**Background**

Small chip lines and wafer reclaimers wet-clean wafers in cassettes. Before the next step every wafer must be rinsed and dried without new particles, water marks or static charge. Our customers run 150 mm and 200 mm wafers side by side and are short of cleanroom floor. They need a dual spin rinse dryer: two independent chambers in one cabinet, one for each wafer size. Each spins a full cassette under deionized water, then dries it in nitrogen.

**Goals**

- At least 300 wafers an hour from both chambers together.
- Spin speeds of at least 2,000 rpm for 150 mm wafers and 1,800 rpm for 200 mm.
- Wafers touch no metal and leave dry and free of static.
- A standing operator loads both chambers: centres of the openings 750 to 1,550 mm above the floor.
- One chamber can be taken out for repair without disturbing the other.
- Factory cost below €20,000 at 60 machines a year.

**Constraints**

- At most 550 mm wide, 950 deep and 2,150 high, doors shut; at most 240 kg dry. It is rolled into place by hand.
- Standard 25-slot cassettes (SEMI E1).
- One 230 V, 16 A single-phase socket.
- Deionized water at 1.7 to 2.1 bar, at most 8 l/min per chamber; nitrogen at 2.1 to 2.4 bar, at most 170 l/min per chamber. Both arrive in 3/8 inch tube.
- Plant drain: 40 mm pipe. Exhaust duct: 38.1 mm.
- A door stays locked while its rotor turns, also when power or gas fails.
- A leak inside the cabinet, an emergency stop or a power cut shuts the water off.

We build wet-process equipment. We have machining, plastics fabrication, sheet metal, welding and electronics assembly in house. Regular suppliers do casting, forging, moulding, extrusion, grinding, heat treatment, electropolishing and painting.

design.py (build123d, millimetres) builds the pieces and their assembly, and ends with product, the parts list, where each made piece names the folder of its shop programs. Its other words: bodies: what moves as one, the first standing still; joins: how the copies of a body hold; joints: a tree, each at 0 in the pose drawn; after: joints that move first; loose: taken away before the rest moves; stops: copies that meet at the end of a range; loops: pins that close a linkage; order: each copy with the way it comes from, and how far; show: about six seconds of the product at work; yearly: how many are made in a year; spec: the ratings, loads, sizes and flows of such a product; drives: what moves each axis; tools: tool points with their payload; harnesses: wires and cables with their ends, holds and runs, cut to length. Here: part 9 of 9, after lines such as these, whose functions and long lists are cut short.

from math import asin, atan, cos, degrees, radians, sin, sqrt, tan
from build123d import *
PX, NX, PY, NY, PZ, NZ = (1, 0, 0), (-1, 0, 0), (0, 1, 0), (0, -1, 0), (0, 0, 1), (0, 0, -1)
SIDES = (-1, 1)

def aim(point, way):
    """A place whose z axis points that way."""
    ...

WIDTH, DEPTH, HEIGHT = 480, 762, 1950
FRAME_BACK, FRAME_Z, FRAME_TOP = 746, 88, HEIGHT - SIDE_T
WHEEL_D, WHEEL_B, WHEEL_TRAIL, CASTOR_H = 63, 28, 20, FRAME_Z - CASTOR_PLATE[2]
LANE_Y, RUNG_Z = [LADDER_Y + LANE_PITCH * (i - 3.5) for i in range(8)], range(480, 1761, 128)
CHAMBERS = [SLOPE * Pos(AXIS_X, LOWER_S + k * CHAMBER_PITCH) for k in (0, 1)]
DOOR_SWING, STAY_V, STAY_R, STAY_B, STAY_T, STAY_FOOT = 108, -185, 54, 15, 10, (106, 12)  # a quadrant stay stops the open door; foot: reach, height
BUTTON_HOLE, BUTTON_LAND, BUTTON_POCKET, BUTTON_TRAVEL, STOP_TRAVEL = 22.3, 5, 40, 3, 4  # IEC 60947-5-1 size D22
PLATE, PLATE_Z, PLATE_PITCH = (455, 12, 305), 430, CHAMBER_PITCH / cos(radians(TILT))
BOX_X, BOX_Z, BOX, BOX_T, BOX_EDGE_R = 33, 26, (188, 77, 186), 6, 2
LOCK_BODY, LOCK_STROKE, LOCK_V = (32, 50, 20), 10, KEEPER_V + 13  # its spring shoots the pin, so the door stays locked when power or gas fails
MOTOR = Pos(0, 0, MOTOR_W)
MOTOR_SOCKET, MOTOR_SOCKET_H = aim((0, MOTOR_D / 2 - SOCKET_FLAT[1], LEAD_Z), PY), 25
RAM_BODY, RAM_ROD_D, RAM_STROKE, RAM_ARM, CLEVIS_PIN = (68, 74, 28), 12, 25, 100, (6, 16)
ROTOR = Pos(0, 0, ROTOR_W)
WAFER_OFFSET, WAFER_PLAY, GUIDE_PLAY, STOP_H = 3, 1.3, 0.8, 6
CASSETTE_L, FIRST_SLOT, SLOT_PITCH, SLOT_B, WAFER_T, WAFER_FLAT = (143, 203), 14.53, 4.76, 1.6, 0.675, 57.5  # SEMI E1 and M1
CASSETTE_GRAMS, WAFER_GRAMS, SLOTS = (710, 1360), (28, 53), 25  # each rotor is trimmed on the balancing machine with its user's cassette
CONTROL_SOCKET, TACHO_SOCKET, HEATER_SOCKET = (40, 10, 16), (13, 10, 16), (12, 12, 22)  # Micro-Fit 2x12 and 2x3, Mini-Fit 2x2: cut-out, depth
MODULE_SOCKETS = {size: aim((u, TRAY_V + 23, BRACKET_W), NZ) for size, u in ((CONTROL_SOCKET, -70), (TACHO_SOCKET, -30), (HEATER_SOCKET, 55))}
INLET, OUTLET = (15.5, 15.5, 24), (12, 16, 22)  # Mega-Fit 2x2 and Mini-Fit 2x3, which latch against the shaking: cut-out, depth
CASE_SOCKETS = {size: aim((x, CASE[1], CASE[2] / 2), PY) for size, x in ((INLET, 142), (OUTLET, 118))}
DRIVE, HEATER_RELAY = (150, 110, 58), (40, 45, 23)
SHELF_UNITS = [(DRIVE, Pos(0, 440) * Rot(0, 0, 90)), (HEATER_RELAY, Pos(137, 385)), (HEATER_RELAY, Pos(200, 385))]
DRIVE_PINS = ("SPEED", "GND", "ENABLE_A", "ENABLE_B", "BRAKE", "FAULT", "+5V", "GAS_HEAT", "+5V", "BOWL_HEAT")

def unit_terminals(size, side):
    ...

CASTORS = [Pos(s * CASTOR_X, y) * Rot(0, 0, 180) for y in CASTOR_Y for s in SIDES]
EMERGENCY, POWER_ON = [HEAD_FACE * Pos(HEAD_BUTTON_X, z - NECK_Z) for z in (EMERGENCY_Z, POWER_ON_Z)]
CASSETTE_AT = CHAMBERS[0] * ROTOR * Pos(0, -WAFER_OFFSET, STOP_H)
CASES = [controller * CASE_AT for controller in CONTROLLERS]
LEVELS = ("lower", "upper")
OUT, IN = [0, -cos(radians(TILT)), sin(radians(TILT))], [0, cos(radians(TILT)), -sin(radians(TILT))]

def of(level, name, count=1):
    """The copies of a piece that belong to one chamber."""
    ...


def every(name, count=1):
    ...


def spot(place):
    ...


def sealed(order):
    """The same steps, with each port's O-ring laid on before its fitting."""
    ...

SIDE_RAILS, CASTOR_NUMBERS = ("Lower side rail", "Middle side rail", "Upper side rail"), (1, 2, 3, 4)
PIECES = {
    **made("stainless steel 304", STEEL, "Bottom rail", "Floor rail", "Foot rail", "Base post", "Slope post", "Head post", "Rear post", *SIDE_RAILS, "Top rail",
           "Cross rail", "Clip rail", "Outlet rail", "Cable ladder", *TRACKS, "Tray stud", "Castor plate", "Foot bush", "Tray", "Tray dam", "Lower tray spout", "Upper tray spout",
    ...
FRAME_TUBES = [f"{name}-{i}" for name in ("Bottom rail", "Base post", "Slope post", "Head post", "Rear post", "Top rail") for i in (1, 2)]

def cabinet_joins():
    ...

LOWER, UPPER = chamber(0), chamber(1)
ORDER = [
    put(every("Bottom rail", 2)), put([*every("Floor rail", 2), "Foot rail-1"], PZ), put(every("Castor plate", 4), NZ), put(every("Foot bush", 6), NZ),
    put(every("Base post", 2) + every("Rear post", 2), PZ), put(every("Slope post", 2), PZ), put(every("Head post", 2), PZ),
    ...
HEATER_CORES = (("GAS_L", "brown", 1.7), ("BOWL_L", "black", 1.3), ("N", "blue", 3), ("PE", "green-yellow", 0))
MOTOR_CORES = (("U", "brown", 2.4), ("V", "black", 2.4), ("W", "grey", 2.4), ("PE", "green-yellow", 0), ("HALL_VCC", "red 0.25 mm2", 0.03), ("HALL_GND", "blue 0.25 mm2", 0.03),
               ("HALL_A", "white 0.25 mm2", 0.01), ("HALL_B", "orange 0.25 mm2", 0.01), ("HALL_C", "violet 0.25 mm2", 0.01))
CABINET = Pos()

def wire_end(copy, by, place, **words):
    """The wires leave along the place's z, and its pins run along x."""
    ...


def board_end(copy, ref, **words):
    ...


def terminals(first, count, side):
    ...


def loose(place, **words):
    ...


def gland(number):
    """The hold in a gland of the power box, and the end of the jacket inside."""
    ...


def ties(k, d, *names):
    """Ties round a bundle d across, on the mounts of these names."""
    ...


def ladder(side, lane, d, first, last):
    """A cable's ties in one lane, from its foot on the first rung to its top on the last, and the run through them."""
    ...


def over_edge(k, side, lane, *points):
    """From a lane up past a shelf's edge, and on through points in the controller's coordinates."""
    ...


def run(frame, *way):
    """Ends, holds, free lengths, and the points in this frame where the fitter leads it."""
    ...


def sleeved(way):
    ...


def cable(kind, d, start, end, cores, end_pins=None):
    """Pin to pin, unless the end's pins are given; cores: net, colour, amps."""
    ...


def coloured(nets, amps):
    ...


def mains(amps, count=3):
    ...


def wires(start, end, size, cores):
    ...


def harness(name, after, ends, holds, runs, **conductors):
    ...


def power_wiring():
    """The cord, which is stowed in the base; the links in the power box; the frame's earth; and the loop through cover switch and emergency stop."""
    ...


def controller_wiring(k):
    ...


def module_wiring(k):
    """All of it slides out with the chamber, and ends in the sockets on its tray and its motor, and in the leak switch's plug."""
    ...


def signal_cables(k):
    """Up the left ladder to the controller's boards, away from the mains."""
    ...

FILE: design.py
def power_cables(k):
    """Up the right ladder, and over the shelf behind the controller."""
    level, frame, case, after, drive = LEVELS[k], CHAMBERS[k], CASES[k], "@upper service plate", f"Motor drive-{k + 1}"
    drive_face = case * SHELF_UNITS[0][1] * unit_terminals(DRIVE, -1)
    inputs, outputs = ({name: wire_end(copy, "ferrule", case * place * unit_terminals(size, side), pitch=10)
                        for name, copy, (size, place) in zip(("gas", "bowl"), of(k, "Heater relay", 2), SHELF_UNITS[1:])} for side in SIDES)
    (feed_rungs, feed), (heater_rungs, heater), (motor_rungs, motor) = ladder(1, 1 + k, 9, 0, 9 + k), ladder(1, 4 + k, 7, 1 + 5 * k, 9 + k), ladder(1, 6 + k, 9, 4 + 5 * k, 9 + k)
    grip, jacket = gland(2 + k)
    return [
        harness(f"{level} feed", after, {"row": terminals(4 + 3 * k, 2, 1), "earth": terminals(6 + 3 * k, 1, 1), "jacket": jacket,
                                         "plug": wire_end(f"Mains inlet-{k + 1}", "Mega-Fit 2x2", case * CASE_SOCKETS[INLET] * Pos(0, 0, 2) * Rot(0, 0, 90))},
                {"gland": grip, **feed_rungs},
                [sleeved(["row", (115, 105)[k], "jacket"]), ["earth", (130, 120)[k], "jacket"],
                 run(CABINET, "jacket", 40, "gland", (510, 542)[k], (-70 - 32 * k, 558, 190), (-25 - 32 * k, 570 + 12 * k, 255), (150, 585 + 15 * k, 345), (212, LANE_Y[1 + k], 420), "foot"), feed,
                 run(CABINET, "top", (265, 275)[k], *over_edge(k, 1, 1 + k, (232, 365 + 10 * k, 42), (160, 315, 36)), "plug")],
                cables=[cable("3x1.5 mains cable", 9, "jacket", "plug", mains(5.3))], wires=[*wires("row", "jacket", "1.5 mm2", mains(5.3, 2)), ["PE", "earth.1", "jacket.3", "1.5 mm2 green-yellow"]]),
        harness(f"{level} load harness", after,
                {"plug": wire_end(f"Load socket-{k + 1}", "Mini-Fit 2x3", case * CASE_SOCKETS[OUTLET] * Pos(0, 0, 2) * Rot(0, 0, 90)), "drive": wire_end(drive, "ferrule", drive_face * Pos(-12, 0), pitch=7.5),
                 **outputs, "jacket": loose(case * aim((165, 450, 9), PX), by="strip"), "module": wire_end(f"Heater socket-{k + 1}", "Mini-Fit 2x2", frame * MODULE_SOCKETS[HEATER_SOCKET] * Pos(0, 0, 2))},
                {**ties(k, 7, "mains", "heaters", "anchor"), "fan": loose(case * aim((130, 450, 11), PX)), **heater_rungs},
                [run(case, "plug", 105, (108, 310, 24), "mains", 70, "heaters", 47, "fan", 38, "jacket"), run(case, "mains", 100, (84, 412, 22), "drive"),
                 run(case, "fan", 48, (137, 438, 9), "gas"), run(case, "fan", 96, (181, 432, 12), "bowl"),
                 run(CABINET, "module", *[(300, (60, 540, 523), (140, 600, 525), (206, 636, 555)), (330, (62, 630, 1083), (130, 648, 1095), (200, 655, 1125), (215, 655, 1190))][k], "foot"), heater,
                 run(CABINET, "top", (148, 140)[k], *over_edge(k, 1, 4 + k, (228, 448, 20)), "anchor", 17, "jacket")],
                cables=[cable("4x1 cable", 7, "jacket", "module", HEATER_CORES)],
                wires=[*wires("plug", "drive", "1 mm2", mains(2)), ["L", "plug.4", "gas.1", "1 mm2 brown", 3], ["L", "gas.1", "bowl.1", "1 mm2 brown", 1.3],
                       *[[net, start, f"jacket.{pin}", f"1 mm2 {colour}", amps] for pin, ((net, colour, amps), start) in enumerate(zip(HEATER_CORES, ("gas.2", "bowl.2", "plug.5", "plug.6")), 1)]]),
        harness(f"{level} drive commands", after, {"board": board_end(f"Logic board-{k + 1}", "J6"), "drive": wire_end(drive, "pluggable 3.81 6", drive_face * Pos(-55, 0)), **inputs}, ties(k, 4, "relays", "bowl relay", "commands"),
                [{"via": run(case, "board", 100, (45, 300, 18), "commands", 70, (86, 372, 20), "drive"), "cover": "twisted"},
                 run(case, "board", 90, (45, 305, 10), "relays", 96, (127, 326, 7), "gas"), run(case, "relays", 92, "bowl relay", 71, (191, 324, 7), "bowl")],
                wires=[*wires("board", "drive", "AWG24", coloured(DRIVE_PINS[:6], 0.01)),
                       *[[net, f"board.{pin}", to, f"AWG24 {colour}", amps] for pin, ((net, colour, amps), to) in enumerate(zip(coloured(DRIVE_PINS, 0.02)[6:], ("gas.1", "gas.2", "bowl.1", "bowl.2")), 7)]]),
        harness(f"{level} motor cable", after,
                {"motor": wire_end(f"Motor socket-{k + 1}", "M17 9", frame * MOTOR * MOTOR_SOCKET * Pos(0, 0, MOTOR_SOCKET_H)), "drive": wire_end(drive, "pluggable 5.08 9", drive_face * Pos(45, 0))}, motor_rungs,
                [run(CABINET, "motor", *[(380, (10, 520, 948), (90, 580, 945), (170, 640, 922), (210, 667, 948)), (360, (10, 612, 1500), (110, 655, 1522), (200, 682, 1562))][k], "foot"), motor,
                 run(CABINET, "top", 285, *over_edge(k, 1, 6 + k, (212, 470 + 8 * k, 42), (130, 485, 26)), "drive")],
                cables=[cable("9x0.75 screened hybrid motor cable", 9, "motor", "drive", MOTOR_CORES)])]


product = {
    "name": "Stacked dual spin rinse dryer",
    "yearly": 60,
    "pieces": PIECES,
    "bodies": {"frame": FRAME_TUBES, **LOWER["bodies"], **UPPER["bodies"], "cassette": ["Cassette-1", *every("Wafer", SLOTS)],
               "emergency stop": ["Emergency head-1"], "power on": ["Power cap-1"], **{f"{part} {i}": [f"Castor {part}-{i}"] for part in ("fork", "wheel") for i in CASTOR_NUMBERS}},
    "joins": cabinet_joins() + LOWER["joins"] + UPPER["joins"],
    "joints": [
        *LOWER["joints"], *UPPER["joints"],
        {"name": "cassette", "type": "slide", "on": "lower rotor", "moves": "cassette", "at": spot(CASSETTE_AT), "axis": OUT, "range": [0, 650], "loose": True, "after": {"lower lock": LOCK_STROKE, "lower door": DOOR_SWING}},
        {"name": "emergency stop", "type": "slide", "on": "frame", "moves": "emergency stop", "at": spot(EMERGENCY), "axis": list(PY), "range": [0, STOP_TRAVEL]},  # a twist releases it
        {"name": "power on", "type": "slide", "on": "frame", "moves": "power on", "at": spot(POWER_ON), "axis": list(PY), "range": [0, BUTTON_TRAVEL]},
        *[{"name": f"swivel {i}", "type": "hinge", "on": "frame", "moves": f"fork {i}", "at": spot(castor * Pos(0, 0, CASTOR_H)), "axis": list(PZ)} for i, castor in enumerate(CASTORS, 1)],
        *[{"name": f"wheel {i}", "type": "hinge", "on": f"fork {i}", "moves": f"wheel {i}", "at": spot(castor * Pos(0, WHEEL_TRAIL, WHEEL_D / 2)), "axis": list(PX)} for i, castor in enumerate(CASTORS, 1)]],
    "stops": LOWER["stops"] + UPPER["stops"],
    "loops": LOWER["loops"] + UPPER["loops"],
    "drives": LOWER["drives"] + UPPER["drives"],
    "tools": [{"on": f"{level.title()} rotor plate-1", "at": spot(CHAMBERS[k] * ROTOR * Pos(0, -WAFER_OFFSET, STOP_H + CASSETTE_L[k] / 2)), "payload_kg": (CASSETTE_GRAMS[k] + SLOTS * WAFER_GRAMS[k]) / 1000}
              for k, level in enumerate(LEVELS)],
    # Supplies. 230 V, 10 A: mains cord, 16 A breaker with 30 mA leakage trip, contactor, terminal row, then one cable to each controller's rocker breaker and fuses.
    #   24 V, 0.6 A from the safety supply (2 A breaker): cover switch, emergency stop, power button and holding contact in series with the contactor's coil.
    #   Per chamber: 5 V, 3 A from the logic supply, and 24 V, 1.25 A from the valve supply.
    # Loads of each chamber. Motor, 370 W: motor drive (7 A fuse), enabled through door, balance and lock switches and interlock relay in series.
    #   Gas heater, 375 W, and blanket, 290 W: a heater relay each (8 A fuse), through cut-out and thermostats.
    #   Dry, purge and four pilot valves, ionizer supply (21 W in all), door, lock, flow, leak, gas pressure and seal pressure switches, and buttons: relay board.
    #   The inlet valve's pilot, 1 W: straight through the leak switch, so that a wet pan, a stop or a power cut shuts the water off.
    #   Tachometer, gas temperature and resistivity probe: logic board.
    "harnesses": power_wiring() + [loom for wiring in (controller_wiring, module_wiring, signal_cables, power_cables) for k in (0, 1) for loom in wiring(k)],
    "order": list(sealed(ORDER)),
    "show": [
        {"move": {"lower lock": LOCK_STROKE, "upper lock": LOCK_STROKE, "lower positioner": RAM_STROKE, "upper positioner": RAM_STROKE}, "seconds": 0.3},
        {"move": {"lower door": DOOR_SWING, "upper door": DOOR_SWING}, "seconds": 1},
        {"move": {"cassette": 300}, "seconds": 0.7},
        {"move": {"cassette": 0}, "seconds": 0.7},
        {"move": {"lower door": 0, "upper door": 0}, "seconds": 1},
        {"move": {"lower start": BUTTON_TRAVEL, "upper start": BUTTON_TRAVEL}, "seconds": 0.2},
        {"move": {f"{level} {name}": 0 for level in LEVELS for name in ("start", "lock", "positioner")}, "seconds": 0.3},
        {"move": {"lower rotor": 1440, "upper rotor": 1080}, "seconds": 2.5}],
    "spec": {"size": [WIDTH, FRAME_BACK + PLATE[1] + BOX[1], HEIGHT],
             "grams": 190000,
             "volts": 230, "watts": 2200, "rpm": 2800, "bar": 2.4, "wafer": 200, "range_c": [15, 80], "meets": ["DI water", "N2"],
             "hot": {copy: celsius for name, celsius in (("Heater cartridge", 290), ("Heater cut-out", 120), ("Heater blanket", 85)) for copy in every(name, 2)},  # as the cut-outs open
             "loads": [*[{"in": f"{name}-1", "bar": 2.4} for name in ("Manifold", "Gas block", "Heater body")], {"joint": "upper rotor", "newton_metres": 5.4}],
             "wetted": LOWER["wetted"] + UPPER["wetted"], "flows": LOWER["flows"] + UPPER["flows"],
             "mates": [["Cassette-1", "wafer slots 150"], ["Wafer-1", "wafer 150"], ["Drain union-1", "drain pipe socket 40"], ["Exhaust socket-1", "duct socket 38.1"],
                       *[[copy, "compression union 3/8"] for copy in every("Water bulkhead", 2) + every("Steel bulkhead", 4)]]},
}
